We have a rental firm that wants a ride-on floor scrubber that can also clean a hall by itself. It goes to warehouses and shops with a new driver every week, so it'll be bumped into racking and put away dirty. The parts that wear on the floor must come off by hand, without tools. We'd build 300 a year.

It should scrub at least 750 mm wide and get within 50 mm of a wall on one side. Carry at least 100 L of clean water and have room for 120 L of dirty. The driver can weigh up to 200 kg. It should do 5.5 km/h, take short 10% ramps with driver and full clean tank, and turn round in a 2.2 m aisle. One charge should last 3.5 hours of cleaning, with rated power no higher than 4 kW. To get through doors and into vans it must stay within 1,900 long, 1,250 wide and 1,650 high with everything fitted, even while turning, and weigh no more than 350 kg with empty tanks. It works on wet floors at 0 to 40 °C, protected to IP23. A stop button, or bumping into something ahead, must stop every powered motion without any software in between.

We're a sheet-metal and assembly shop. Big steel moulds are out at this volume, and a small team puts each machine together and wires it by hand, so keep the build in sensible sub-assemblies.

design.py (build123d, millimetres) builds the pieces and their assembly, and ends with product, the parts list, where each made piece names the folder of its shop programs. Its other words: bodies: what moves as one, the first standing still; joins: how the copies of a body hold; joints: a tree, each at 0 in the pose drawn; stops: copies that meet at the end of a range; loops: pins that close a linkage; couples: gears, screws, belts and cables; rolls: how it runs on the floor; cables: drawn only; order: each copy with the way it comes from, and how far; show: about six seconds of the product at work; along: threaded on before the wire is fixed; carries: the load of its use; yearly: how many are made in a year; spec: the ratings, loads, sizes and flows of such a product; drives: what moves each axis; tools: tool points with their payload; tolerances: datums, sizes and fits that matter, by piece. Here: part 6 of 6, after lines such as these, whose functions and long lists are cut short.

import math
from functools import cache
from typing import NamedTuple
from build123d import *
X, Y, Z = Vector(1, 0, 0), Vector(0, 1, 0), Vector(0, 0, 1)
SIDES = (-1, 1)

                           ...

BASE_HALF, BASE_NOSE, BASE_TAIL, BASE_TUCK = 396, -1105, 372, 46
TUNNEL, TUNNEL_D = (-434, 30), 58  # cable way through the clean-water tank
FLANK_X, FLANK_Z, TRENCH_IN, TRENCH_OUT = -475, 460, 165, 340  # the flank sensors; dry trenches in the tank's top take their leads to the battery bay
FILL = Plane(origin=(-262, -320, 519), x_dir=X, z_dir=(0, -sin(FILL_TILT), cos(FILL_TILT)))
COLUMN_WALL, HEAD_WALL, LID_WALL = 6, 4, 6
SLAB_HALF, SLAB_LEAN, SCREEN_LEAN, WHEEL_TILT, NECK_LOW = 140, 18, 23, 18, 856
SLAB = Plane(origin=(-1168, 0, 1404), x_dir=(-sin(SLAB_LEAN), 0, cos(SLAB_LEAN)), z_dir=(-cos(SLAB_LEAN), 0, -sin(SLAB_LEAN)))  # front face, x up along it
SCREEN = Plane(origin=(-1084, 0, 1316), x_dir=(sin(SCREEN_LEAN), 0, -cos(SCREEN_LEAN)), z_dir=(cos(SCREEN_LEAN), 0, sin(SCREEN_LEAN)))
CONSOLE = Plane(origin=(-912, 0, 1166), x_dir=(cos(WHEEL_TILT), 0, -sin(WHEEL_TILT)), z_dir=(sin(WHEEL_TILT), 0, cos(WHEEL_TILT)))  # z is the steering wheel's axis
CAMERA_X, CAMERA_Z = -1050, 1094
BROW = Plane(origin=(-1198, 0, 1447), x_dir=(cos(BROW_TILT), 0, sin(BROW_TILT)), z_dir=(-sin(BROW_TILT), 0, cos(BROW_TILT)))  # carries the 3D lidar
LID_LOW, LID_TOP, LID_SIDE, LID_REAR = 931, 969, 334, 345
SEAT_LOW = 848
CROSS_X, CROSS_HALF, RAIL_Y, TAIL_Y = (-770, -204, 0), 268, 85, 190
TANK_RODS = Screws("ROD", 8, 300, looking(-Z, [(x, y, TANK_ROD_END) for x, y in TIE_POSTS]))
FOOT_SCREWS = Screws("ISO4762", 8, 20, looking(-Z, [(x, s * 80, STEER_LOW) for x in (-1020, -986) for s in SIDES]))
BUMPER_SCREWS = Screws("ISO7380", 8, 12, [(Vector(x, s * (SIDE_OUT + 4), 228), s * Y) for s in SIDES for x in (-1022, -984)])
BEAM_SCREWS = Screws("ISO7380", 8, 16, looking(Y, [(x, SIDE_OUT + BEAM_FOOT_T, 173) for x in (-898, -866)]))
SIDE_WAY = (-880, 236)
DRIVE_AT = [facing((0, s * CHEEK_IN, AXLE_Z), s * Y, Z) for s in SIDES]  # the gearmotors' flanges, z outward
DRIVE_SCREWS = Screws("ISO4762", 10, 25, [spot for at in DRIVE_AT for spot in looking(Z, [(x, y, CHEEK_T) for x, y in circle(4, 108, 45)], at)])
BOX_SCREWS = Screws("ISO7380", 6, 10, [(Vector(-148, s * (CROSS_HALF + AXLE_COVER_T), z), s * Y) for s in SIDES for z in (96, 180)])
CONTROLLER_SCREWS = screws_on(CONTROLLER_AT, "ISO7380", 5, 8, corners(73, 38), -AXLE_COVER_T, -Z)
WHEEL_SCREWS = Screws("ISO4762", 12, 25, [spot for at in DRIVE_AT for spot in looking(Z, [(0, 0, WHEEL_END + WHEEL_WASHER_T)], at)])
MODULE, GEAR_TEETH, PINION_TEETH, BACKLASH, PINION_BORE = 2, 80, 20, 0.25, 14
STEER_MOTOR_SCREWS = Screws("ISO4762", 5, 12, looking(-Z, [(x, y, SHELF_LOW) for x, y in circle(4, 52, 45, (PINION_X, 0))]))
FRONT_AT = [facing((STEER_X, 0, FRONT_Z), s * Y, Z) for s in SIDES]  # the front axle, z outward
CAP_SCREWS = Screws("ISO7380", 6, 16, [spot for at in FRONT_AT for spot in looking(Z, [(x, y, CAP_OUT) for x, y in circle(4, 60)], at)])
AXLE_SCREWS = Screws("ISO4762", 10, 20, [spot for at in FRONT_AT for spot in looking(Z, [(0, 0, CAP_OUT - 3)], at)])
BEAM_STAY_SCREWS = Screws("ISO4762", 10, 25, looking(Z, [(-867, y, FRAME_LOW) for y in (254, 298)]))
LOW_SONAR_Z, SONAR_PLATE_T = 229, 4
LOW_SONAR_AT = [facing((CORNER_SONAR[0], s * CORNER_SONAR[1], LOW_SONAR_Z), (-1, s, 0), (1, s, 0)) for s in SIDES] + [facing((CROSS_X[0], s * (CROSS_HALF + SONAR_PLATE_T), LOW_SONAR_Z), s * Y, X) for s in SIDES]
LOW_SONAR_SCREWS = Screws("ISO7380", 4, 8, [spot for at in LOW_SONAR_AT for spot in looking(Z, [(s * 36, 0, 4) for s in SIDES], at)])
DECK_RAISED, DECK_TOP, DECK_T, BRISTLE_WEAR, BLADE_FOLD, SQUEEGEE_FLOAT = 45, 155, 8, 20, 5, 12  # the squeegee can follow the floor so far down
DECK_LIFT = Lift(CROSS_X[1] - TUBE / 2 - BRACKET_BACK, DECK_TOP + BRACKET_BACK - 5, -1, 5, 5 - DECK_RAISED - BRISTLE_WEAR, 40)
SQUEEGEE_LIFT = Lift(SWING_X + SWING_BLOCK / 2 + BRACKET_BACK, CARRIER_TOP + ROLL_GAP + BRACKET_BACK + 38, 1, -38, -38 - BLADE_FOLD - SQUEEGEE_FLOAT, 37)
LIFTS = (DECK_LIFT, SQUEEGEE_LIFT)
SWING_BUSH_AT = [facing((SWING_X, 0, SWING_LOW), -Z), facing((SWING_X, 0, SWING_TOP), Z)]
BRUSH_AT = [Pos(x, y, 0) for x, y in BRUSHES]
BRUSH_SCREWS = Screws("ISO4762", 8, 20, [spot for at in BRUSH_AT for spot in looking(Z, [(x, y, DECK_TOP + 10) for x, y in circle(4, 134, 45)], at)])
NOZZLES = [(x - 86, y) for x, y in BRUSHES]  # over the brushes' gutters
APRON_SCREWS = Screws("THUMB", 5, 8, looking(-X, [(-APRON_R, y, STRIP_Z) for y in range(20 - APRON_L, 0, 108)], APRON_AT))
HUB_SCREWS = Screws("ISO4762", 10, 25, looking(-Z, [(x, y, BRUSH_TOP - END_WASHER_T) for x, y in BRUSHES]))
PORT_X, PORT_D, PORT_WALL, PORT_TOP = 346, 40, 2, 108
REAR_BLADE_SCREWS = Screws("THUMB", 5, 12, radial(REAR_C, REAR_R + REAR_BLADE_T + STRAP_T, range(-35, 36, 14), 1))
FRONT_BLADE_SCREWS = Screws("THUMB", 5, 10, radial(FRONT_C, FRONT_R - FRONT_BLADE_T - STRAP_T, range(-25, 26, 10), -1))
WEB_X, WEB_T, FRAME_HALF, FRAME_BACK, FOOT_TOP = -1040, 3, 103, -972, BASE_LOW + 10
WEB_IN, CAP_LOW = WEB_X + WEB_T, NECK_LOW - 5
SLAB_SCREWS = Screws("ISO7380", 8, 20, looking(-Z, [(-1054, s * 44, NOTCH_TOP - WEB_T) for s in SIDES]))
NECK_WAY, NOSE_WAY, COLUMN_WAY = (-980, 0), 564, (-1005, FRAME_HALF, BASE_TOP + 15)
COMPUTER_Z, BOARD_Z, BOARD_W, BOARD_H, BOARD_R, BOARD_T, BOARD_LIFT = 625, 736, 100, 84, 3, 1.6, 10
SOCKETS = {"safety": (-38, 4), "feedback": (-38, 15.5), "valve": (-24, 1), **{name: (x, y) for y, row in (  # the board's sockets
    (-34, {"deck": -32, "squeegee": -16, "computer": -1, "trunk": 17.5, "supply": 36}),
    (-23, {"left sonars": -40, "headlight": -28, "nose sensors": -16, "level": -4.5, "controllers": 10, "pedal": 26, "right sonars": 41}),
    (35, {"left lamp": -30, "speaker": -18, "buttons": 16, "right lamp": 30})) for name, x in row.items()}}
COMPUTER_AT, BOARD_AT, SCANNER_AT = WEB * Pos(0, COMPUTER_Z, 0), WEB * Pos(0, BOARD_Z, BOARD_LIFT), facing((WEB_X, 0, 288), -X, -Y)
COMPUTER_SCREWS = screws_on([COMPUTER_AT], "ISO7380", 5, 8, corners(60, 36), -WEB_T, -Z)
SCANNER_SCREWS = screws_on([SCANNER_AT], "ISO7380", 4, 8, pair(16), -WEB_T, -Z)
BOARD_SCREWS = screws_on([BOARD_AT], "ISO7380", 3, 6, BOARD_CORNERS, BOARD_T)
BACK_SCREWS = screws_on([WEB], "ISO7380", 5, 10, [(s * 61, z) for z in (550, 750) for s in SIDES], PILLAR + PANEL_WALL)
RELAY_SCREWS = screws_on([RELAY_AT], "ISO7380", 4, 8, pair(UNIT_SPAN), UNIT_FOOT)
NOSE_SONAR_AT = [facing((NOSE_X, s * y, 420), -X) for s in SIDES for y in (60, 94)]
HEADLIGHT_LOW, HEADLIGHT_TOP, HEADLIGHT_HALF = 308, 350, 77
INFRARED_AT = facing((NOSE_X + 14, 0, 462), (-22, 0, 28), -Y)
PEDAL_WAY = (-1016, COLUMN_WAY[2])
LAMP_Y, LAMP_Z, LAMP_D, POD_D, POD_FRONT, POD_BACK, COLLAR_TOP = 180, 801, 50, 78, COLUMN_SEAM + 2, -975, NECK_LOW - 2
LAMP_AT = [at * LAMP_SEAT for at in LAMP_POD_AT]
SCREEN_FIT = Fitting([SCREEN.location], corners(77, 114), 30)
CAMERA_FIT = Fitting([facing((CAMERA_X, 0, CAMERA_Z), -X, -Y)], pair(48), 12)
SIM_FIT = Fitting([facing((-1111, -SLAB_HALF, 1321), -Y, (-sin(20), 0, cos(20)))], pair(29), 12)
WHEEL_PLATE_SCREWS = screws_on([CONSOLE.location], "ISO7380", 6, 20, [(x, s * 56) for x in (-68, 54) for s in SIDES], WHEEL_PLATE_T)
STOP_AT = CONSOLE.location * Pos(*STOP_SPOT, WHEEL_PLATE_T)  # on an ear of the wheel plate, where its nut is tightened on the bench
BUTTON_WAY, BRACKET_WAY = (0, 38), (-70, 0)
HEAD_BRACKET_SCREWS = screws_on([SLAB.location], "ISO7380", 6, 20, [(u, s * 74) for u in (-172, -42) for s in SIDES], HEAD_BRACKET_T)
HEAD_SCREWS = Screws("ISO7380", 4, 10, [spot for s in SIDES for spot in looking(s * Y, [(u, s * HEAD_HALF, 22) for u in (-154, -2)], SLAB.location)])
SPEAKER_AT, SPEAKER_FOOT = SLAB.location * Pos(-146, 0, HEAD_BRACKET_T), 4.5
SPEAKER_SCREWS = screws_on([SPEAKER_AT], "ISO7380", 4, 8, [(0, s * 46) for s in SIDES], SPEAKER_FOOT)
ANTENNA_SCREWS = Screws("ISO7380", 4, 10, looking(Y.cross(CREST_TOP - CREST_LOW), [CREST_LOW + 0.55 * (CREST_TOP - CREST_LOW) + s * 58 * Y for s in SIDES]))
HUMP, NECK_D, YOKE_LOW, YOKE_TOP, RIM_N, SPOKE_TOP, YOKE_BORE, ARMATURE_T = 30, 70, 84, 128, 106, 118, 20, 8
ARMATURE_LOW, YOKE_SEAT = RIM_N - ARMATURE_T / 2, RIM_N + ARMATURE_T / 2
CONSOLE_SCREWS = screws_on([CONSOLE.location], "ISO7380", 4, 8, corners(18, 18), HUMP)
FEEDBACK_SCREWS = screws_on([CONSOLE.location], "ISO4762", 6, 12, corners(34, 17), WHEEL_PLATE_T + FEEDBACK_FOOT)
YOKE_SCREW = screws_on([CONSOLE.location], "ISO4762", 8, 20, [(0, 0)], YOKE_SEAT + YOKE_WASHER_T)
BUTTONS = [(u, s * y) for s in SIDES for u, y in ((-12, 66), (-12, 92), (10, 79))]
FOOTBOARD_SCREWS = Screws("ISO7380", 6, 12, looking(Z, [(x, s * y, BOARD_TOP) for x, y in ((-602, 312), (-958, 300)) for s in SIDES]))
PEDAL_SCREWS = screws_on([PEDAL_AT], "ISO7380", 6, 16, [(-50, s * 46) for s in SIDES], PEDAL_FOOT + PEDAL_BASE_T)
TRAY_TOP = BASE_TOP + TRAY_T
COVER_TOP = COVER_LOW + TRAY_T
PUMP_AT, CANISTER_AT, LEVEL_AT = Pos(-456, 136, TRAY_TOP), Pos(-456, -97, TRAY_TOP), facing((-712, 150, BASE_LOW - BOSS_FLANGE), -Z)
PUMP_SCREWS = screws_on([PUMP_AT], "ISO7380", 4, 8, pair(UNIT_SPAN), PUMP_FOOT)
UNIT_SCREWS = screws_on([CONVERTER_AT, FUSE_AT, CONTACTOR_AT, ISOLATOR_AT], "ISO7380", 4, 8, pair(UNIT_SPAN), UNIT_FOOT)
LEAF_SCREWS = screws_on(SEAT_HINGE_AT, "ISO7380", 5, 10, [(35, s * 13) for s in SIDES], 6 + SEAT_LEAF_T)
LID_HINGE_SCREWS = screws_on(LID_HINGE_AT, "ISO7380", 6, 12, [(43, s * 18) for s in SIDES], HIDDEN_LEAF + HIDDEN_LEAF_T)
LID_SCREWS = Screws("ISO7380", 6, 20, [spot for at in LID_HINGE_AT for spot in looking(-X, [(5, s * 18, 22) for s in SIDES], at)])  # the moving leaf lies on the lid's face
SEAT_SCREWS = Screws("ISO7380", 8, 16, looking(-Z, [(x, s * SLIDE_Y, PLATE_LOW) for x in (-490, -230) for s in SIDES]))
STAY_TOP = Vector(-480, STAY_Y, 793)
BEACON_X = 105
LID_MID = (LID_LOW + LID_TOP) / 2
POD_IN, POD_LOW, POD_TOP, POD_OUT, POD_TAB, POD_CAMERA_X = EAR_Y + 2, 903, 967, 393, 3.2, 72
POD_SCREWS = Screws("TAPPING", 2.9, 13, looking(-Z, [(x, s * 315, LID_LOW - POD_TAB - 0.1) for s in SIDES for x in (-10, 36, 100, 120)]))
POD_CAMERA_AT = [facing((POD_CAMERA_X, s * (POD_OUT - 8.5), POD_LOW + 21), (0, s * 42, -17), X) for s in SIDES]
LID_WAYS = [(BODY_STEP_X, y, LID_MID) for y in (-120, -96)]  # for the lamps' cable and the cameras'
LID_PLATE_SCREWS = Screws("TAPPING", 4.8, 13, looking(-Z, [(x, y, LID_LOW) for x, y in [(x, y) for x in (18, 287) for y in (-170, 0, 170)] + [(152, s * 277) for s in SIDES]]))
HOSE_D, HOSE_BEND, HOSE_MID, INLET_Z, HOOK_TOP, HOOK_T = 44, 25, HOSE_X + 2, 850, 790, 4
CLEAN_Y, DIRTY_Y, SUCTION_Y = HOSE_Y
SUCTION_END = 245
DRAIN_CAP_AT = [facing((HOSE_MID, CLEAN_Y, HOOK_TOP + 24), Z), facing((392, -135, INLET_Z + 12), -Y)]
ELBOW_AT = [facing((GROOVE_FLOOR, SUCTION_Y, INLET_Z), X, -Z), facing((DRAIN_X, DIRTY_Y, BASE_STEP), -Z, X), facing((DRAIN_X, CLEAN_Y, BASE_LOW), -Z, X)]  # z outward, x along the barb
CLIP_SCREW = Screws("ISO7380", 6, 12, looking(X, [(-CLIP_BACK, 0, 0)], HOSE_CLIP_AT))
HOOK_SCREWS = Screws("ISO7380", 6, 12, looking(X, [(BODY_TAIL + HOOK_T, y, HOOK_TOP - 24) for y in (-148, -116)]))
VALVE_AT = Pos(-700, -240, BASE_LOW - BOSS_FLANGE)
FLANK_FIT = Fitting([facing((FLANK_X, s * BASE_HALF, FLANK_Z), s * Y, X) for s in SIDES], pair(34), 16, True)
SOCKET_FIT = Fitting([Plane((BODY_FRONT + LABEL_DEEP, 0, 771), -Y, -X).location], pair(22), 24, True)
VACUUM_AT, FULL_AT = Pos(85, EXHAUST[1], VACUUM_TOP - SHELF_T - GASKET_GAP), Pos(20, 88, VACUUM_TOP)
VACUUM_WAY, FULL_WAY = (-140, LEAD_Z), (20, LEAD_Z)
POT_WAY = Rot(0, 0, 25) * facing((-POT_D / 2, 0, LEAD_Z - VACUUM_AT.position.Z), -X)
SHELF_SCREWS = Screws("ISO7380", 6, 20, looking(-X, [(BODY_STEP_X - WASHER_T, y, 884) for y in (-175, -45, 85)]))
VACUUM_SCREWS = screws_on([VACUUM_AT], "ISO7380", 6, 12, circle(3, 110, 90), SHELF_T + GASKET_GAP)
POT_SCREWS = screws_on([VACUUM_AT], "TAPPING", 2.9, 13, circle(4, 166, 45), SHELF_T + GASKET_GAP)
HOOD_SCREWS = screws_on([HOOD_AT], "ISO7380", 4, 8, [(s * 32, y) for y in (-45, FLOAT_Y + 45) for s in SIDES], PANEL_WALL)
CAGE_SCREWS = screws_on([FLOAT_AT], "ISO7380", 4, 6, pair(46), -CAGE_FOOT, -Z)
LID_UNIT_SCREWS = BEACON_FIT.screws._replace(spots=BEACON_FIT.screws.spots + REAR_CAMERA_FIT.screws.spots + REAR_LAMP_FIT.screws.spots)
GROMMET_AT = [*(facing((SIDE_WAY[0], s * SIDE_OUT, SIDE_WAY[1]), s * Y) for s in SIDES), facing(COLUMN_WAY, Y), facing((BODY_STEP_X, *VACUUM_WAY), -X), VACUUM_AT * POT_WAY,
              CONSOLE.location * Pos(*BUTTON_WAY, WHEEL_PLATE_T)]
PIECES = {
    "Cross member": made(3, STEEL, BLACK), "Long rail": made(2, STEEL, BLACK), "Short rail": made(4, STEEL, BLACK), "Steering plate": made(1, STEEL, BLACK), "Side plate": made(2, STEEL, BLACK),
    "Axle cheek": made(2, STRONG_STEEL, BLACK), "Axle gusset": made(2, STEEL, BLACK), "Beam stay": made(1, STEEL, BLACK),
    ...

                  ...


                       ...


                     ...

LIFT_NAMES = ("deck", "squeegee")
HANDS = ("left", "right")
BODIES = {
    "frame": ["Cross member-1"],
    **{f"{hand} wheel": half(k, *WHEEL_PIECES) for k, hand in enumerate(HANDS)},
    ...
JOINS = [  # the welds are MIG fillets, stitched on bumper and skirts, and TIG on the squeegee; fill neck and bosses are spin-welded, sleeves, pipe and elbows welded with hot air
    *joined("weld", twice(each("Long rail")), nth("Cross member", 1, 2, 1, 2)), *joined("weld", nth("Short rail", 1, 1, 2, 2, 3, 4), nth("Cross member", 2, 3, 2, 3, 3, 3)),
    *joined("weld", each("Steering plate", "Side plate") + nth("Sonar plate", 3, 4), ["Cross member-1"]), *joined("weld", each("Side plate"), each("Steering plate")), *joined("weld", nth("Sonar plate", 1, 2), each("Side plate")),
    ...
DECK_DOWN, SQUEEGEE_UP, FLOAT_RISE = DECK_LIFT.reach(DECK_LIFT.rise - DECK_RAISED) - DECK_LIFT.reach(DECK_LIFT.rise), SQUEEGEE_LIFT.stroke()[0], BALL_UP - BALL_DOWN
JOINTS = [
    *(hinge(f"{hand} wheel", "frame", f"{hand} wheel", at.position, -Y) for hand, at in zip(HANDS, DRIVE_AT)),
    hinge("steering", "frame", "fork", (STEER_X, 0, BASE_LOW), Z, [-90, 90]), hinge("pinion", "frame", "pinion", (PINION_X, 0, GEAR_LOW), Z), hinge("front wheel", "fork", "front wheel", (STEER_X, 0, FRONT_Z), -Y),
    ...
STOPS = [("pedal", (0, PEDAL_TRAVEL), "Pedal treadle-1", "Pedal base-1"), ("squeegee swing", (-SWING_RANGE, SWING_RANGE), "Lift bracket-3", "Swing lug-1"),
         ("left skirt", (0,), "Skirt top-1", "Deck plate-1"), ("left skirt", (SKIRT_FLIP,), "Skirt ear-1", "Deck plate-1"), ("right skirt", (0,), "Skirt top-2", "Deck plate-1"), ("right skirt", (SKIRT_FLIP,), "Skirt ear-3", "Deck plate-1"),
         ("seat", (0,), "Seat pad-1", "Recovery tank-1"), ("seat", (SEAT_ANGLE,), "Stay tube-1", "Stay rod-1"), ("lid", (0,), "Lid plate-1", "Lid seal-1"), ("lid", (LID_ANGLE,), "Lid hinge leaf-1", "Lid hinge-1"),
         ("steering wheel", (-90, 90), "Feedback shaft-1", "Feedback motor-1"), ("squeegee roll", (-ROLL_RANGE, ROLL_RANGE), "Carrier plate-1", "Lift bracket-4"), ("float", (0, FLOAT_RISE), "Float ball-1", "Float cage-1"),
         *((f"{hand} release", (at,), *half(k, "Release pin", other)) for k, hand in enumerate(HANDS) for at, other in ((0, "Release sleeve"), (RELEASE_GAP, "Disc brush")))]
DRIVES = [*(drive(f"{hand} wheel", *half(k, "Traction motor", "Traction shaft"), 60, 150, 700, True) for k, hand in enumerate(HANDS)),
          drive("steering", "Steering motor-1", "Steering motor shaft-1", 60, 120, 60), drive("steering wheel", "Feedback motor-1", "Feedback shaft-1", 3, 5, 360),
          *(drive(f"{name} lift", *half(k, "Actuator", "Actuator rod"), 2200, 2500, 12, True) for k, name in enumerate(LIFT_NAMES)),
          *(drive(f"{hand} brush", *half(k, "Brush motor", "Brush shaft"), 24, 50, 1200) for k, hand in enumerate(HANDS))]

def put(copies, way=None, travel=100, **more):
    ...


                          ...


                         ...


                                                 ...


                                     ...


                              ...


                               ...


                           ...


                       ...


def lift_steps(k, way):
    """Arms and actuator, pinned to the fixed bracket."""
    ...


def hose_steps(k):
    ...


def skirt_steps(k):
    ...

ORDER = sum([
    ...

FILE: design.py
    put("@front wheel", -Z, 200), put("Front axle", Y, 160), placed("Axle cap", FRONT_AT, travel=60), driven("Cap screw", CAP_SCREWS), driven("Axle screw", AXLE_SCREWS),
    # rear drives
    *(path(half(k, "Traction motor", "Traction shaft"), -60 * s * Y, -12 * Z, -50 * s * Y, -250 * Z) for k, s in enumerate(SIDES)), driven("Drive screw", DRIVE_SCREWS),
    aside("axle cover", put("Axle cover"), put("Motor controller", X), driven("Controller screw", CONTROLLER_SCREWS)), put("@axle cover", -Z, 160), driven("Axle cover screw", BOX_SCREWS),
    *(put(half(k, "Rear rim", "Rear tyre"), s * Y) for k, s in enumerate(SIDES)), placed("Wheel washer", DRIVE_AT), driven("Wheel screw", WHEEL_SCREWS), placed("Hub cap", DRIVE_AT),
    # deck
    lift_steps(0, -X),
    aside("deck", put("Deck plate"), put("Front skirt", -Z), put("Deck ear", Z), put("Lift bracket-2", Z), put("Front strip brush", -Z), driven("Front skirt screw", APRON_SCREWS), put("Nozzle", Z),
          *(put(half(k, "Brush motor", "Brush shaft"), Z) for k in (0, 1)), driven("Brush motor screw", BRUSH_SCREWS), skirt_steps(0), skirt_steps(1), *(put(half(k, "Release sleeve", "Release pin"), Z) for k in (0, 1)),
          put("Brush hub", -Z), put("Drive lug", -Z), put("Brush magnet", -Z), put("Hub washer", -Z), driven("Hub screw", HUB_SCREWS)),
    put("@deck", -Z, 350), pinned(0, 2, 3),
    # squeegee carrier
    aside("swing", put("Swing block"), put("Lift bracket-3", X), placed("Swing bush", SWING_BUSH_AT), lift_steps(1, X),
          aside("carrier", put("Carrier plate"), put(each("Roll lug", "Roll eye"), Z), put("Lift bracket-4", Z), put("Roll pivot", X)), put("@carrier", X), pinned(1, 2, 3)),
    put("@swing", X, 300), put("Swing pivot", -Z, 150),
    # column frame, bumper and low sensors
    aside("column frame", put("Column frame"), put("Column foot", -Z), put("Motor shelf", X), put("Column cap", Z), put("Grommet-3", Y, 20), put("Medium grommet-1", -X, 20), put("Large grommet-3", -Z, 20),
          put(each("Steering motor", "Steering motor shaft"), Z, 60), driven("Steering motor screw", STEER_MOTOR_SCREWS),
          put("Steering pinion", -Z), put("Pinion washer", -Z), put("Pinion screw", -Z), put("Safety relay", X), driven("Relay screw", RELAY_SCREWS), put("Scanner", -X), driven("Scanner screw", SCANNER_SCREWS),
          put("Computer", X), driven("Computer screw", COMPUTER_SCREWS), put("Board standoff", X), put("Control board", X), driven("Board screw", BOARD_SCREWS)),
    put("@column frame", -X, 150), driven("Foot screw", FOOT_SCREWS), put("Foot dowel", -Z, 30),
    aside("bumper", put("Bumper plate"), put("Bumper rail", -Z), put("Safety edge", -X)), path("@bumper", -16 * Z, -250 * X), driven("Bumper screw", BUMPER_SCREWS),
    aside("guard beam", put("Beam foot"), put("Guard beam", Y), put("Beam pad", Z)), put("@guard beam", Y, 160), driven("Beam screw", BEAM_SCREWS), driven("Beam stay screw", BEAM_STAY_SCREWS),
    put("Ball roller", Y, 150), put("Ball roller screw", Z, 130), put("Ball roller nut", -Z), placed("Low sonar", LOW_SONAR_AT), driven("Sonar screw", LOW_SONAR_SCREWS),
    # the two tanks
    aside("clean tank", with_bosses("Clean tank"), put("Fill neck", FILL.z_dir), put(each("Valve boss", "Switch boss") + ["Hose elbow-3"], -Z), placed("Flank sleeve", FLANK_FIT.places, travel=80),
          put("Water valve", -Z), put("Empty switch", -Z), fitted("Flank sonar", FLANK_FIT, "Flank sonar screw"), put("Fill cap", FILL.z_dir)),
    put("@clean tank", Z, 700), put("Tank screw", -Z, 200), put("Footboard", Z), driven("Footboard screw", FOOTBOARD_SCREWS), put(each("Pedal base", "Pedal treadle"), Z), driven("Pedal screw", PEDAL_SCREWS),
    aside("recovery tank", with_bosses("Recovery tank"), put("Socket sleeve", -X), placed("Hose elbow", ELBOW_AT, (1, 2)), put("Exhaust pipe", -Z, 260), put("Hose clip", X), driven("Clip screw", CLIP_SCREW), hose_steps(1),
          fitted("Charge socket", SOCKET_FIT, "Socket screw"),
          aside("vacuum unit", put("Vacuum shelf"), put("Shelf nut", X), put("Vacuum gasket", -Z), put("Vacuum motor", -Z), driven("Vacuum motor screw", VACUUM_SCREWS),
                aside("vacuum cover", put("Vacuum cover"), placed("Grommet", GROMMET_AT, (5,)), put("Exhaust seal", Z, 200)), put("@vacuum cover", -Z, 200), driven("Vacuum cover screw", POT_SCREWS),
                put("Hood gasket", Z), put("Vacuum hood", Z), driven("Hood screw", HOOD_SCREWS), put(each("Float cage", "Float ball"), -Z, 120), driven("Cage screw", CAGE_SCREWS), put("Full switch", Z, 200), put("Full switch nut", -Z, 200)),
          path("@vacuum unit", 12 * Z, 60 * X, 260 * Z), put("Shelf washer", -X), driven("Shelf screw", SHELF_SCREWS), put(["Grommet-4", "Small grommet-1"], -X, 20)),
    put("@recovery tank", Z, 200), driven("Tank rod", TANK_RODS), put("Tank nut", -Z, 200),
    hose_steps(0), hose_steps(2), path("Filter basket", -70 * X, 200 * Z), put("Hose hook", X), driven("Hook screw", HOOK_SCREWS), placed("Drain cap", DRAIN_CAP_AT, travel=26), put("Lid seal", Z),
    # batteries, lid and seat
    aside("tray", put("Battery tray"), put(each("Stay post", "Canister holder"), Z), put("Detergent pump", Z), driven("Pump screw", PUMP_SCREWS), put(each("Stay tube", "Stay rod"), Y), put("Stay pivot-1", Y, 30)),
    put("@tray", Z, 350), put("Tray screw", Z, 350), put("Tie rod", Z, 350), put("Battery", Z, 350), put(each("Detergent tank", "Detergent cap"), Z, 350),
    aside("battery cover", put("Battery cover"), put("Battery pad", -Z), put(each("Converter", "Fuse box", "Contactor", "Main switch"), Z), driven("Unit screw", UNIT_SCREWS)), put("@battery cover", Z), put("Cover nut", Z),
    aside("lid", with_rivet_nuts("Lid"), put("Left lid pod", -Y), put("Right lid pod", Y), driven("Pod screw", POD_SCREWS), placed("Side camera", POD_CAMERA_AT), put("Beacon", Z), put(each("Rear camera", "Rear lamp"), X),
          driven("Lid unit screw", LID_UNIT_SCREWS), put("Lid plate", -Z), driven("Lid plate screw", LID_PLATE_SCREWS)),
    *(put(half(k, "Lid hinge", "Lid hinge leaf"), Z) for k in (0, 1)), driven("Lid hinge screw", LID_HINGE_SCREWS), put("@lid", (X + 4 * Z).normalized()), driven("Lid screw", LID_SCREWS),
    aside("seat plate", put("Seat plate"), put("Stay lug", -Z), put(each("Seat pad", "Seat glide"), -Z), *(put(half(k, "Seat hinge", "Seat hinge leaf"), -X) for k in (0, 1)), driven("Leaf screw", LEAF_SCREWS),
          put(each("Seat frame", "Backrest"), Z), driven("Seat screw", SEAT_SCREWS)),
    put("@seat plate", Z, 200), put("Seat hinge screw", Z, 200), path("Stay pivot-2", -170 * Y, 30 * X, 200 * Z),  # this pivot is driven straight with the seat held open
    path("Seat cushion", 12 * (Z - X), 50 * Z - 40 * X, 450 * Z),
    # upper column and panels
    aside("upper column", with_rivet_nuts("Upper column"), aside("wheel plate", put("Wheel plate"), put("Stop button", CONSOLE.z_dir, 60), put("Stop button nut", -CONSOLE.z_dir, 60), placed("Grommet", GROMMET_AT, (6,))),
          put("@wheel plate", CONSOLE.z_dir), driven("Wheel plate screw", WHEEL_PLATE_SCREWS), put(each("Feedback motor", "Feedback shaft"), CONSOLE.z_dir), driven("Feedback motor screw", FEEDBACK_SCREWS),
          put("Console", CONSOLE.z_dir, 130), driven("Console screw", CONSOLE_SCREWS),
          fitted("Screen", SCREEN_FIT, "Screen screw"), fitted("Depth camera", CAMERA_FIT, "Camera screw"), fitted("SIM holder", SIM_FIT, "SIM holder screw"),
          aside("yoke", put("Yoke armature"), put("Yoke", CONSOLE.z_dir, 50)), put("@yoke", CONSOLE.z_dir, 50), put("Yoke washer", CONSOLE.z_dir), driven("Yoke screw", YOKE_SCREW), put(each("Yoke plug", "Button"), CONSOLE.z_dir),
          put("Head bracket", SLAB.z_dir), driven("Head bracket screw", HEAD_BRACKET_SCREWS), put("Medium grommet-2", SLAB.z_dir, 20), put("Speaker", SLAB.z_dir), driven("Speaker screw", SPEAKER_SCREWS),
          aside("head", put("Head"), *(path(copy, -6 * way, local(SLAB.location, (8, at.Y, 22))[0] - at, -80 * SLAB.x_dir, -90 * SLAB.z_dir) for copy, (at, way) in zip(each("Antenna"), ANTENNA_SCREWS.spots)),
                driven("Antenna screw", ANTENNA_SCREWS), path("Lidar nut", -18 * BROW.z_dir, 27 * SLAB.z_dir - 20 * SLAB.x_dir, -70 * SLAB.x_dir, -90 * SLAB.z_dir), put("Lidar", BROW.z_dir)),
          path("@head", 27.5 * SLAB.x_dir, 100 * SLAB.z_dir), driven("Head screw", HEAD_SCREWS)),
    put("@upper column", Z), path("Neck screw", -30 * Z, 120 * X), driven("Slab screw", SLAB_SCREWS), put("Panel pillar", X), put("Pillar nut", -X, 30),
    aside("nose", put("Nose panel"), put("Panel post", X), put("Headlight", X), put("Nose sonar", -X), put("Infrared sensor", INFRARED_AT.z_axis.direction)), put("@nose", -X, 120), put("Post screw", X, 150),
    aside("back panel", put("Back panel"), put("Collar", Z), put("Lamp pod-1", -Y), put("Lamp pod-2", Y), placed("Turn lamp", LAMP_AT)), put("@back panel", X, 130), driven("Back panel screw", BACK_SCREWS),
    # squeegee and brushes
    aside("squeegee", put("Squeegee top"), put(each("Front rib", "Rear rib"), -Z), put("Suction stub", Z), put("Front blade", -Z), put("Rear blade", -Z), put("Front strap", -Z), put("Rear strap", -Z),
          driven("Front blade screw", FRONT_BLADE_SCREWS), driven("Rear blade screw", REAR_BLADE_SCREWS), put("End roller", Z), put("End roller screw", Z), put("Castor arm", Z), put(nth("Star knob", 3, 4), Z),
          *(aside(f"{hand} castor", put(half(k, "Castor stem", "Castor fork", "Castor wheel")), put(half(k, "Castor nut"), Z)) + put(f"@{hand} castor", -Z) for k, hand in enumerate(HANDS)), put("Castor knob", Z)),
    put("@squeegee", X, 300), put(nth("Star knob", 1, 2), Z, 30), *(put(half(k, "Disc brush", "Brush plate"), -Z) for k in (0, 1)),
], [])


# ---------------------------------------------------------------- cables and hoses

def lead(d, *points, finish="black rubber"):
    """Points on the frame, or (body, point)."""
    stations = [(p[0], Vector(p[1])) if isinstance(tuple(p)[0], str) else ("frame", Vector(p)) for p in points]
    at = [point for body, point in stations]
    ways = [((c - b).normalized() if c != b else Vector()) + ((b - a).normalized() if b != a else Vector()) for a, b, c in zip([at[0], *at], at, [*at[1:], at[-1]])]
    return {"d": d, "finish": finish, "through": [[body, list(point), list(way.normalized())] for (body, point), way in zip(stations, ways)]}


def riding(body, *points): return [(body, point) for point in points]
def tunnel(dx, dy): return [(TUNNEL[0] + dx, TUNNEL[1] + dy, z) for z in (560, 500, 392)]
def forward(dx, dy, y): return [*tunnel(dx, dy), (-466 + dx / 3, TUNNEL[1] + dy, 360), (-483, y, 272), (-520, y, 238), (-650, y, 238)]
def over_lift(y): return [(-390, y + 20, 362), (-290, y, 356), (-200, y, 326), (-174, y, 275), (-172, y, 228), (-140, 1.5 * y, 207)]
def by_rail(dy, dz): return [(-140, 114 + dy, 208 + dz), (-204, 114 + dy, 208 + dz), (-280, 114 + dy, 238 + dz), (-660, 114 + dy, 238 + dz), (-745, 106 + dy, 208 + dz)]
def gate(s, dx, dy): return [(-795, s * (96 + dy), 212), (-820 + dx, s * (96 + dy), 240), (-821 + dx, s * (96 + dy), 266), (-850, s * (98 + dy / 2), 300), (-900, s * (100 + dy / 2), 310), (-948, s * (92 + dy), 345), (-950, s * (84 + dy), 400)]
def plug(name): return local(BOARD_AT, (*SOCKETS[name], 42), (*SOCKETS[name], 12))
def climb(s, dx, dy): return [*gate(s, dx, dy), (-960, s * (38 + dy), 490), (-962, s * (36 + dy), 660)]
def rise(s, dx, dy, name): return [*climb(s, dx, dy), *plug(name)]
def from_nose(dy, dz, *end): return [(WEB_X - 22, 3 * dy, NOSE_WAY - 14), (WEB_X - 6, dy, NOSE_WAY + dz), (WEB_IN + 8, dy, NOSE_WAY + dz), (-990, dy, NOSE_WAY + 2), (-972, dy, 610), *end]
def down_neck(dx, dy, *end): return [(-990 + dx, dy, 980), (NECK_WAY[0] + dx, dy, 880), (NECK_WAY[0] + dx, dy, 835), *end]
def from_bay(y): return [(-190, y, 792), (-140, y, 810), (-104, y, 810), (-80, y, 842)]
def into_lid(k, y): return [*from_bay(y), (-76, LID_WAYS[k][1] + 6, 890), *riding("lid", (-70, LID_WAYS[k][1], LID_MID - 4), LID_WAYS[k], (-10, LID_WAYS[k][1], LID_MID))]
def lid_branch(k, *points): return lead(3, *riding("lid", (-10, LID_WAYS[k][1], LID_MID), *points))
def up_trench(s): return [(FLANK_X, s * y, z) for y, z in ((BASE_HALF, FLANK_Z), (TRENCH_OUT - 16, FLANK_Z), (230, 464), (195, 482), (191, 512))]
def to_relay(y, z): return [(-982, y, z + 6), (WEB_IN + 36, y, z)]


def button_lead(u, y):
    s, under = math.copysign(1, y), ARMATURE_LOW - 3
    round_shaft = [(15, -16, under), (22, 0, under), (15, 16, under - 1)] if s < 0 else []
    return lead(2, *riding("yoke", *local(CONSOLE.location, (u, y, SPOKE_TOP - 8), (u, y, ARMATURE_LOW), (u / 2, y - 3 * s, under - 1), (0, 60 * s, under), (0, 50 * s, under), (0, 27 * s, under), *round_shaft, YOKE_SPLICE)))


def to_computer(y): return [(-972, y, 700), (-982, y, 690), (-1012, y, 684), (-1020, y, COMPUTER_Z + 48)]


BOX = COVER_TOP + 18  # height of the fuse box's terminals
YOKE_SPLICE = (0, 22, 95)
WATER = "#d8dde0 plastic"
CABLES = [
    # 50.4 V
    lead(10, (-160, -88, TRAY_TOP + 230), (-157, -80, 762), (-158, -40, BOX), (-160, 50, BOX), (-172, 78, BOX), (-204, 81, BOX)), lead(10, (-160, 88, TRAY_TOP + 230), (-157, 100, 760), (-170, 109, BOX), (-204, 109, BOX)),
    lead(12, (-228, 63, BOX), (-230, 10, BOX), (-228, -40, BOX)), lead(12, (-258, -40, BOX), (-266, -22, BOX), (-300, -16, 781), (-318, -26, 781), (-320, -40, 781)),
    lead(8, *local(SOCKET_FIT.places[0], (0, 0, -58)), (-470, 0, 780), (-400, -18, 796), (-290, -18, 796), (-246, -40, BOX + 8)),
    lead(6, (-243, -40, BOX - 8), (-256, 20, BOX - 6), (-293, 50, BOX - 6)),

    *(lead(12, (-348, -40, 781), (-354, -20, 784), (-388, 20 + 7 * s, 784), (-414, 30 + 7 * s, 750), *tunnel(18, 7 * s), *over_lift(7 * s - 5), (-100, y / 2, 180), (-96, y, 146), (-116, y, 138)) for s, y in zip(SIDES, (-124, 0))),
    lead(8, (-116, 46, 128), (-98, 60, 126), (-98, 110, 126), (-116, 124, 128)),
    *(lead(12, (-116, -170 + 12 * s, 128), (-90, -160 + 24 * s, 112), *([(-84, 0, 100), (-84, 120, 104)] if s > 0 else []), (-58, 150 * s, 136)) for s in SIDES),
    lead(10, (-116, -30, 146), (-98, -34, 172), *over_lift(-24)[:0:-1], (-380, -50, 358), *riding("deck", *local(BRUSH_AT[0], (10, 76, 322), (0, 49, 290)))),
    lead(10, (-116, 24, 146), (-96, 24, 176), *over_lift(14)[:0:-1], (-380, 66, 358), (-450, 150, 350), *riding("deck", *local(BRUSH_AT[1], (82, -28, 322), (46.5, -15.5, 290)))),
    lead(8, (-116, 150, 150), (-98, 138, 180), *by_rail(0, 0), *gate(1, 6, -6), (-958, 50, 470), (-980, 21, 510)),
    lead(6, (-116, 124, 150), (-98, 96, 184), *over_lift(23)[::-1], *tunnel(6, 20)[::-1], (-425, 44, 760), (-396, -40, 790), (-392, -130, 786), (-320, -160, 780), (-240, -140, 790), *from_bay(-130), *((x, *VACUUM_WAY) for x in (-60, -46, -30)),
         *local(VACUUM_AT * POT_WAY, (0, 0, 4), (0, 0, -12), (0, 0, -28))),
    # 24 V and signals
    lead(6, (-310, 30, BOX - 6), (-294, -10, BOX - 8), (-269, -50, BOX - 8)),
    lead(10, (-269, -60, BOX), (-286, -52, BOX + 4), (-304, -10, 802), (-400, 8, 802), (-448, 36, 720), *forward(-18, 6, 42), (-740, 54, 211), *rise(1, -5, 4, "supply")),
    lead(8, (-269, -68, BOX + 8), (-288, -60, BOX + 14), (-304, -28, 804), (-400, -6, 804), (-448, 22, 720), *forward(-18, -6, 26), (-740, -50, 211), *rise(-1, 2, -4, "trunk")),
    lead(6, (-116, 176, 146), (-98, 158, 182), *by_rail(8, 2), *rise(1, 6, 2, "controllers")), *(lead(6, (-116, 40 * s, 150), (-102, 56 * s, 154), (-102, 116 * s, 160), (-116, 134 * s, 150)) for s in SIDES),
    lead(6, *riding("deck actuator", *local(DECK_LIFT.actuator(DECK_LIFT.fixed(1)), (-42, 0, 112), (-44, 0, 128))), (-402, -54, 248), (-430, -58, 246), (-480, -58, 246), (-700, -50, 236), (-745, -70, 211), *rise(-1, -6, 4, "deck")),
    lead(6, *riding("squeegee actuator", *local(SQUEEGEE_LIFT.actuator(SQUEEGEE_LIFT.fixed(1)), (-42, 0, 112), (-40, 0, 128), (-16, 28, 122), (-6, 66, 110))), (120, 125, 180), (40, 118, 214), (-60, 116, 214), *by_rail(14, 4), *rise(1, 0, -9, "squeegee")),
    lead(4, *local(VALVE_AT, (32, 69, -35), (34, 84, -42), (20, 112, -50)), (-750, -104, 211), *rise(-1, 4, 6, "valve")),
    lead(3, *local(LEVEL_AT, (0, 0, 8), (0, 0, 28)), (-750, 118, 212), *rise(1, 2, 9, "level")),
    *(lead(3, *(at.position + at.z_axis.direction * 8 - Z * drop for drop in (15, 24)), (-912, s * 208, 202), (-886, s * 198, 230), *((SIDE_WAY[0], s * y, SIDE_WAY[1]) for y in (184, 168)), (-866, s * 144, 228), (-810, s * 124, 210), *rise(s, -8, -8, f"{hand} sonars")) for s, hand, at in zip(SIDES, HANDS, LOW_SONAR_AT)),
    *(lead(3, (CROSS_X[0], s * (CROSS_HALF + 12), LOW_SONAR_Z - 15), (CROSS_X[0], s * (CROSS_HALF + 11), 206), (CROSS_X[0], s * (CROSS_HALF - 6), 203), (-778, s * 200, 208), *rise(s, 10, -2, f"{hand} sonars")) for s, hand in zip(SIDES, HANDS)),
    lead(4, *up_trench(-1), (-470, -191, 740), (-430, -184, 774), (-380, -150, 772), (-290, -128, 772), (-269, -110, 772)),
    lead(4, *up_trench(1), (-488, 176, 570), (-490, 90, 680), (-450, 34, 768), (-390, 20, 772), (-330, 14, 770), (-280, -22, 768), (-264, -40, 768)),
    lead(4, *local(PUMP_AT, (0, -64, 21), (0, -76, 34)), (-448, 58, 600), (-418, 52, 750), (-390, 28, 770), (-330, 20, 768), (-276, -10, 766), (-252, -40, 767)), lead(3, (-306, -76, BOX), (-288, -78, BOX - 2), (-269, -80, BOX)),
    lead(4, *riding("seat", (-400, 0, SEAT_LOW + 1), (-420, 0, 816), (-480, 20, 804)), (-496, 30, 740), (-420, -2, 780), (-330, -4, 792), (-262, -40, 788)),
    lead(4, *local(FULL_AT, (0, 0, 8), (0, 28, 11), (-14, 36, -16)), (-12, 66, 870), *((x, *FULL_WAY) for x in (-26, -46, -60)), *from_bay(FULL_WAY[0])[::-1], (-196, -30, 790), (-211, -48, BOX)),
    lead(6, (-211, -100, BOX), *into_lid(0, -108)), lid_branch(0, (BEACON_X - 20, -20, LID_MID), (BEACON_X, 0, LID_TOP - 8), (BEACON_X, 0, LID_TOP)), *(lid_branch(0, (280, y, LID_MID), (LID_REAR, y, LID_MID)) for y in (-150, 150)),
    lead(6, *into_lid(1, -88)[::-1], (-204, -30, 802), (-300, 4, 805), (-400, 18, 802), (-440, 46, 720), *forward(-8, 18, 54), (-740, -60, 211), *climb(-1, 0, 10), *to_computer(-40)),
    lid_branch(1, (280, 0, LID_MID), (LID_REAR, 0, LID_MID)),
    *(lid_branch(1, (POD_CAMERA_X, s * 280, LID_MID), (POD_CAMERA_X, s * 322, LID_MID), (POD_CAMERA_X, s * 348, LID_MID), *local(at, (0, 0, -16))) for s, at in zip(SIDES, POD_CAMERA_AT)),
    lead(4, (-950, 223, 520), (-975, 196, 508), (PEDAL_WAY[0], 166, PEDAL_WAY[1]), (PEDAL_WAY[0], 134, PEDAL_WAY[1]), (-1005, 110, PEDAL_WAY[1]), (-1005, 92, PEDAL_WAY[1]), (-972, 44, 540), (-970, 40, 660), *plug("pedal")),
    lead(4, (-1098, 0, HEADLIGHT_TOP - 8), (-1080, 0, 356), *from_nose(0, -6, *plug("headlight"))), lead(3, *local(INFRARED_AT, (0, 0, -18), (0, 0, -28), (0, 12, -42)), (-1070, 10, 480), *from_nose(4, -4, *plug("nose sensors"))),
    *(lead(3, at.position + 20 * X, at.position + 44 * X, *from_nose(at.position.Y / 15, 0, *plug("nose sensors"))) for at in NOSE_SONAR_AT),
    lead(4, (-1066, -12, 306), (-1066, -12, 340), *from_nose(-3, 5, *to_computer(-30))),
    lead(3, (-1205, -266, 236), (-1188, -268, 236), (-1184, -180, 238), (-1096, -96, 238), (-1074, -90, 280), (-1066, -40, 440), *from_nose(3, 5)[:-1], (-970, -36, 534), *to_relay(-56, 458)),
    lead(8, *to_relay(-78, 424)[::-1], (-966, -80, 520), (-968, -76, 660), *plug("safety")),
    lead(6, *plug("computer")[::-1], (-984, 24, 690), (-1012, 30, 684), (-1020, 30, COMPUTER_Z + 48)),
    *(lead(3, (POD_FRONT + 18, s * LAMP_Y, LAMP_Z), (-1006, s * 172, LAMP_Z + 6), (-1002, s * 152, LAMP_Z + 8), (-1002, s * 134, LAMP_Z + 8), (-1024, s * 108, 802), (-1022, s * 90, 802), *plug(f"{hand} lamp")) for s, hand in zip(SIDES, HANDS)),
    lead(6, *local(SCREEN.location, (0, 0, -12), (20, 0, -26)), (-1050, 0, 1180), *down_neck(-8, 0, *to_computer(0))),
    lead(4, (CAMERA_X, 0, CAMERA_Z), (CAMERA_X + 18, 0, CAMERA_Z - 4), *down_neck(-4, -8, *to_computer(-12))),
    lead(3, (-1111, -SLAB_HALF + 20, 1321), (-1106, -100, 1308), (-1050, -30, 1170), *down_neck(-4, 8, *to_computer(-20))),
    lead(6, *local(BROW.location, (0, -12, -24)), *local(SLAB.location, (10, 4, 14), (-20, 4, 20), (-52, 4, 20), (-68, 4, 4), (-72, 4, -10), (-110, 30, -26)), (-1040, 30, 1160), *down_neck(2, 10, *to_computer(12))),
    *(lead(3, at - way * (HEAD_WALL + 12), *local(SLAB.location, (16, 50 * s, 12), (-20, 24 * s, 22), (-52, s, 24), (-70 + 5 * s, -s, 6), (-70 + 6 * s, -s, -10), (-110, 12 * s, -26)), (-1040, 12 * s, 1160), *down_neck(-9, 6 * s, *to_computer(42 + 4 * s)))
      for s, (at, way) in zip(SIDES, ANTENNA_SCREWS.spots)),
    lead(3, *local(SPEAKER_AT, (32, 0, 16), (58, -4, 14)), *local(SLAB.location, (-72, -5, 3), (-72, -5, -10), (-110, -30, -26)), (-1040, -26, 1160), *down_neck(2, -10, *plug("speaker"))),
    lead(5, *local(STOP_AT, (0, 0, -42), (0, 8, -70)), *down_neck(9, -5, (-972, -44, 800), (-976, -78, 764), (-978, -78, 520), *to_relay(-72, 458))),
    lead(6, *local(CONSOLE.location, (0, 0, -50), (-6, 0, -80)), *down_neck(9, 3, *plug("feedback"))),
    *(button_lead(u, y) for u, y in BUTTONS),
    lead(4, *riding("yoke", *local(CONSOLE.location, YOKE_SPLICE, (0, 25, 80))), *local(CONSOLE.location, (22, 12, 62), (12, 24, 46), (0, 27, 34), (0, 28, 24), (*BUTTON_WAY, 9), (*BUTTON_WAY, -4), (*BUTTON_WAY, -20)), *down_neck(3, 0, *plug("buttons"))),
    lead(12, *local(VALVE_AT, (0, 92, -35), (14, 116, -35)), (-620, -132, 240), *riding("deck", (NOZZLES[0][0] - 4, NOZZLES[0][1] + 2, 214), (*NOZZLES[0], DECK_TOP + 24)), finish=WATER),
    lead(12, *local(VALVE_AT, (0, 92, -35), (0, 116, -49)), (-700, -60, 212), (-690, 110, 212), (-688, 212, 236), *riding("deck", (NOZZLES[1][0], NOZZLES[1][1] - 2, 214), (*NOZZLES[1], DECK_TOP + 24)), finish=WATER),
    lead(6, *local(CANISTER_AT, (0, 0, 10), (0, 0, 250), (0, 0, 274), (0, 2, 290), (-10, 40, 298)), (-480, 24, 750), (-476, 160, 590), *local(PUMP_AT, (-12, 46, 44), (-12, 34, 30)), finish=WATER),
    lead(6, *local(PUMP_AT, (12, 34, 30), (12, 46, 44)), (-432, 140, 584), (-430, 40, 596), *forward(0, -21, 6)[:-1], (-660, -50, 212), (-690, -118, 211), *local(VALVE_AT, (8, 70, -42)), finish=WATER),
    lead(HOSE_D, (HOSE_MID, SUCTION_Y, SUCTION_END), (HOSE_MID, SUCTION_Y - 22, 196), (366, 90, 184), *riding("blades", (PORT_X + 4, 16, 160), (PORT_X, 0, PORT_TOP))),
]

product = {
    "name": "Ride-on autonomous floor scrubber",
    "yearly": 300,
    "pieces": {name: entry if "bought" in entry else {"folder": name.lower().replace(" ", "_"), **entry} for name, (count, entry) in PIECES.items()},
    "bodies": BODIES,
    "joins": JOINS,
    "joints": JOINTS,
    "stops": [{"joint": joint, "at": at, "between": [a, b]} for joint, ends, a, b in STOPS for at in ends],
    "loops": [{"between": between, "at": list(at), "axis": list(Y)} for between, at in (
        *(([f"{name} {link}", name], at) for name, lift in zip(LIFT_NAMES, LIFTS) for link, at in (("upper arm", lift.moving(1)), ("rod", lift.moving()))), (["stay tube", "seat"], STAY_TOP))],
    "couples": [{"follows": "pinion", "drive": "steering", "ratio": -GEAR_TEETH / PINION_TEETH, "between": ["Steering pinion-1", "Steering gear-1"]}],
    "rolls": {"along": list(-X), "wheels": [["left wheel", "Rear tyre-1"], ["right wheel", "Rear tyre-2"], ["front wheel", "Front tyre-1"]]},
    "drives": DRIVES,
    "tools": [{"on": "Seat cushion-1", "at": [-380, 0, 940], "payload_kg": 200}],
    "carries": [{"on": ["Seat cushion-1"], "newtons": 2000}],
    # Rail 50.4 V, 105 A: two packs, the main switch (a pole for each), the fuse box (80 A a pack, 30 A for the charging socket, 10 A for the converter), the contactor, the three controllers (16 mm2 pairs).
    #   Left controller: the two traction motors, 45 A peak each, with their brakes and encoders in the same cable.
    #   Middle controller: the two brush motors (25 A peak, Hall sensors). Right controller: the steering motor (10 A, encoder) and the vacuum motor (11 A).
    # Rail 24 V, 10 A: the converter, its fuse in the box, the supply cable, the control board in the column. It feeds computer, safety relay, sensors, lamps, beacon and speaker.
    #   The power button on the wheel switches the converter on and the board then holds it on; when the board lets go, this whole rail is dead.
    #   The board's inputs: pedal, seat switch, level switches, the charging socket's pilot pin, wheel buttons. CAN links it with controllers, feedback motor, computer, ultrasonic and infrared sensors.
    # Rail 24 V for the drives, 8 A: from the safety relay's contacts, which the stop button (both channels) and the safety edge open without any software.
    #   It feeds the contactor's coil, the controllers' enable inputs, both actuators' bridges (2.5 A each, each with a thermal cut-out on the board), the feedback motor, the valve and the pump: all eight drives lose their supply, and the brakes set.
    #   Steering is by wire: the feedback motor's encoder sets the steering motor's angle, and the rear wheels' speeds follow it.
    # Rail 5 V and 24 V from the computer: screen, both lidars, depth camera, SIM holder, antennas, and the lid's three cameras through a cable of their own with a shielded pair and a supply pair for each.
    # The lid's lamps, seat switch, full switch, pump, coil, converter and flank sensors join the trunk at the fuse box.
    "cables": CABLES,
    "tolerances": {"together": [["Column foot", "Steering plate"]]},
    "order": ORDER,
    "show": [{"move": {"squeegee lift": SQUEEGEE_UP, "steering": 50, "steering wheel": 50}, "seconds": 1},
             {"move": {"deck lift": DECK_DOWN, "squeegee lift": 0, "steering": 0, "steering wheel": 0}, "seconds": 1.2},
             {"move": {"roll": 700, "left brush": 1440, "right brush": -1440}, "seconds": 2.4, "steady": True},
             {"move": {"roll": 900, "left brush": 2160, "right brush": -2160, "steering": -45, "steering wheel": -45, "squeegee swing": -12}, "seconds": 1.2, "steady": True},
             {"move": {"deck lift": 0, "squeegee lift": SQUEEGEE_UP, "squeegee swing": 0, "lid": 50}, "seconds": 1.2}],
    "spec": {"size": [1715, 1120, 1475], "grams": 318000, "volts": 50.4, "watts": 4000, "run_hours": 3.5, "ip": 23, "use": "vehicle, wet", "celsius": [0, 40],
             "flows": [{"of": "water", "bar": 0, "in": list(FILL.from_local_coords((0, 0, 15))), "out": list(local(VALVE_AT, (0, 88, -35))[0]), "bore": 6},
                       {"of": "air", "bar": 0.18, "in": [HOSE_MID, SUCTION_Y, SUCTION_END + 10], "out": list(local(VACUUM_AT, (0, 0, -15))[0]), "open": {"float": 0}, "shut": {"float": FLOAT_RISE}, "bore": 20}]},
}
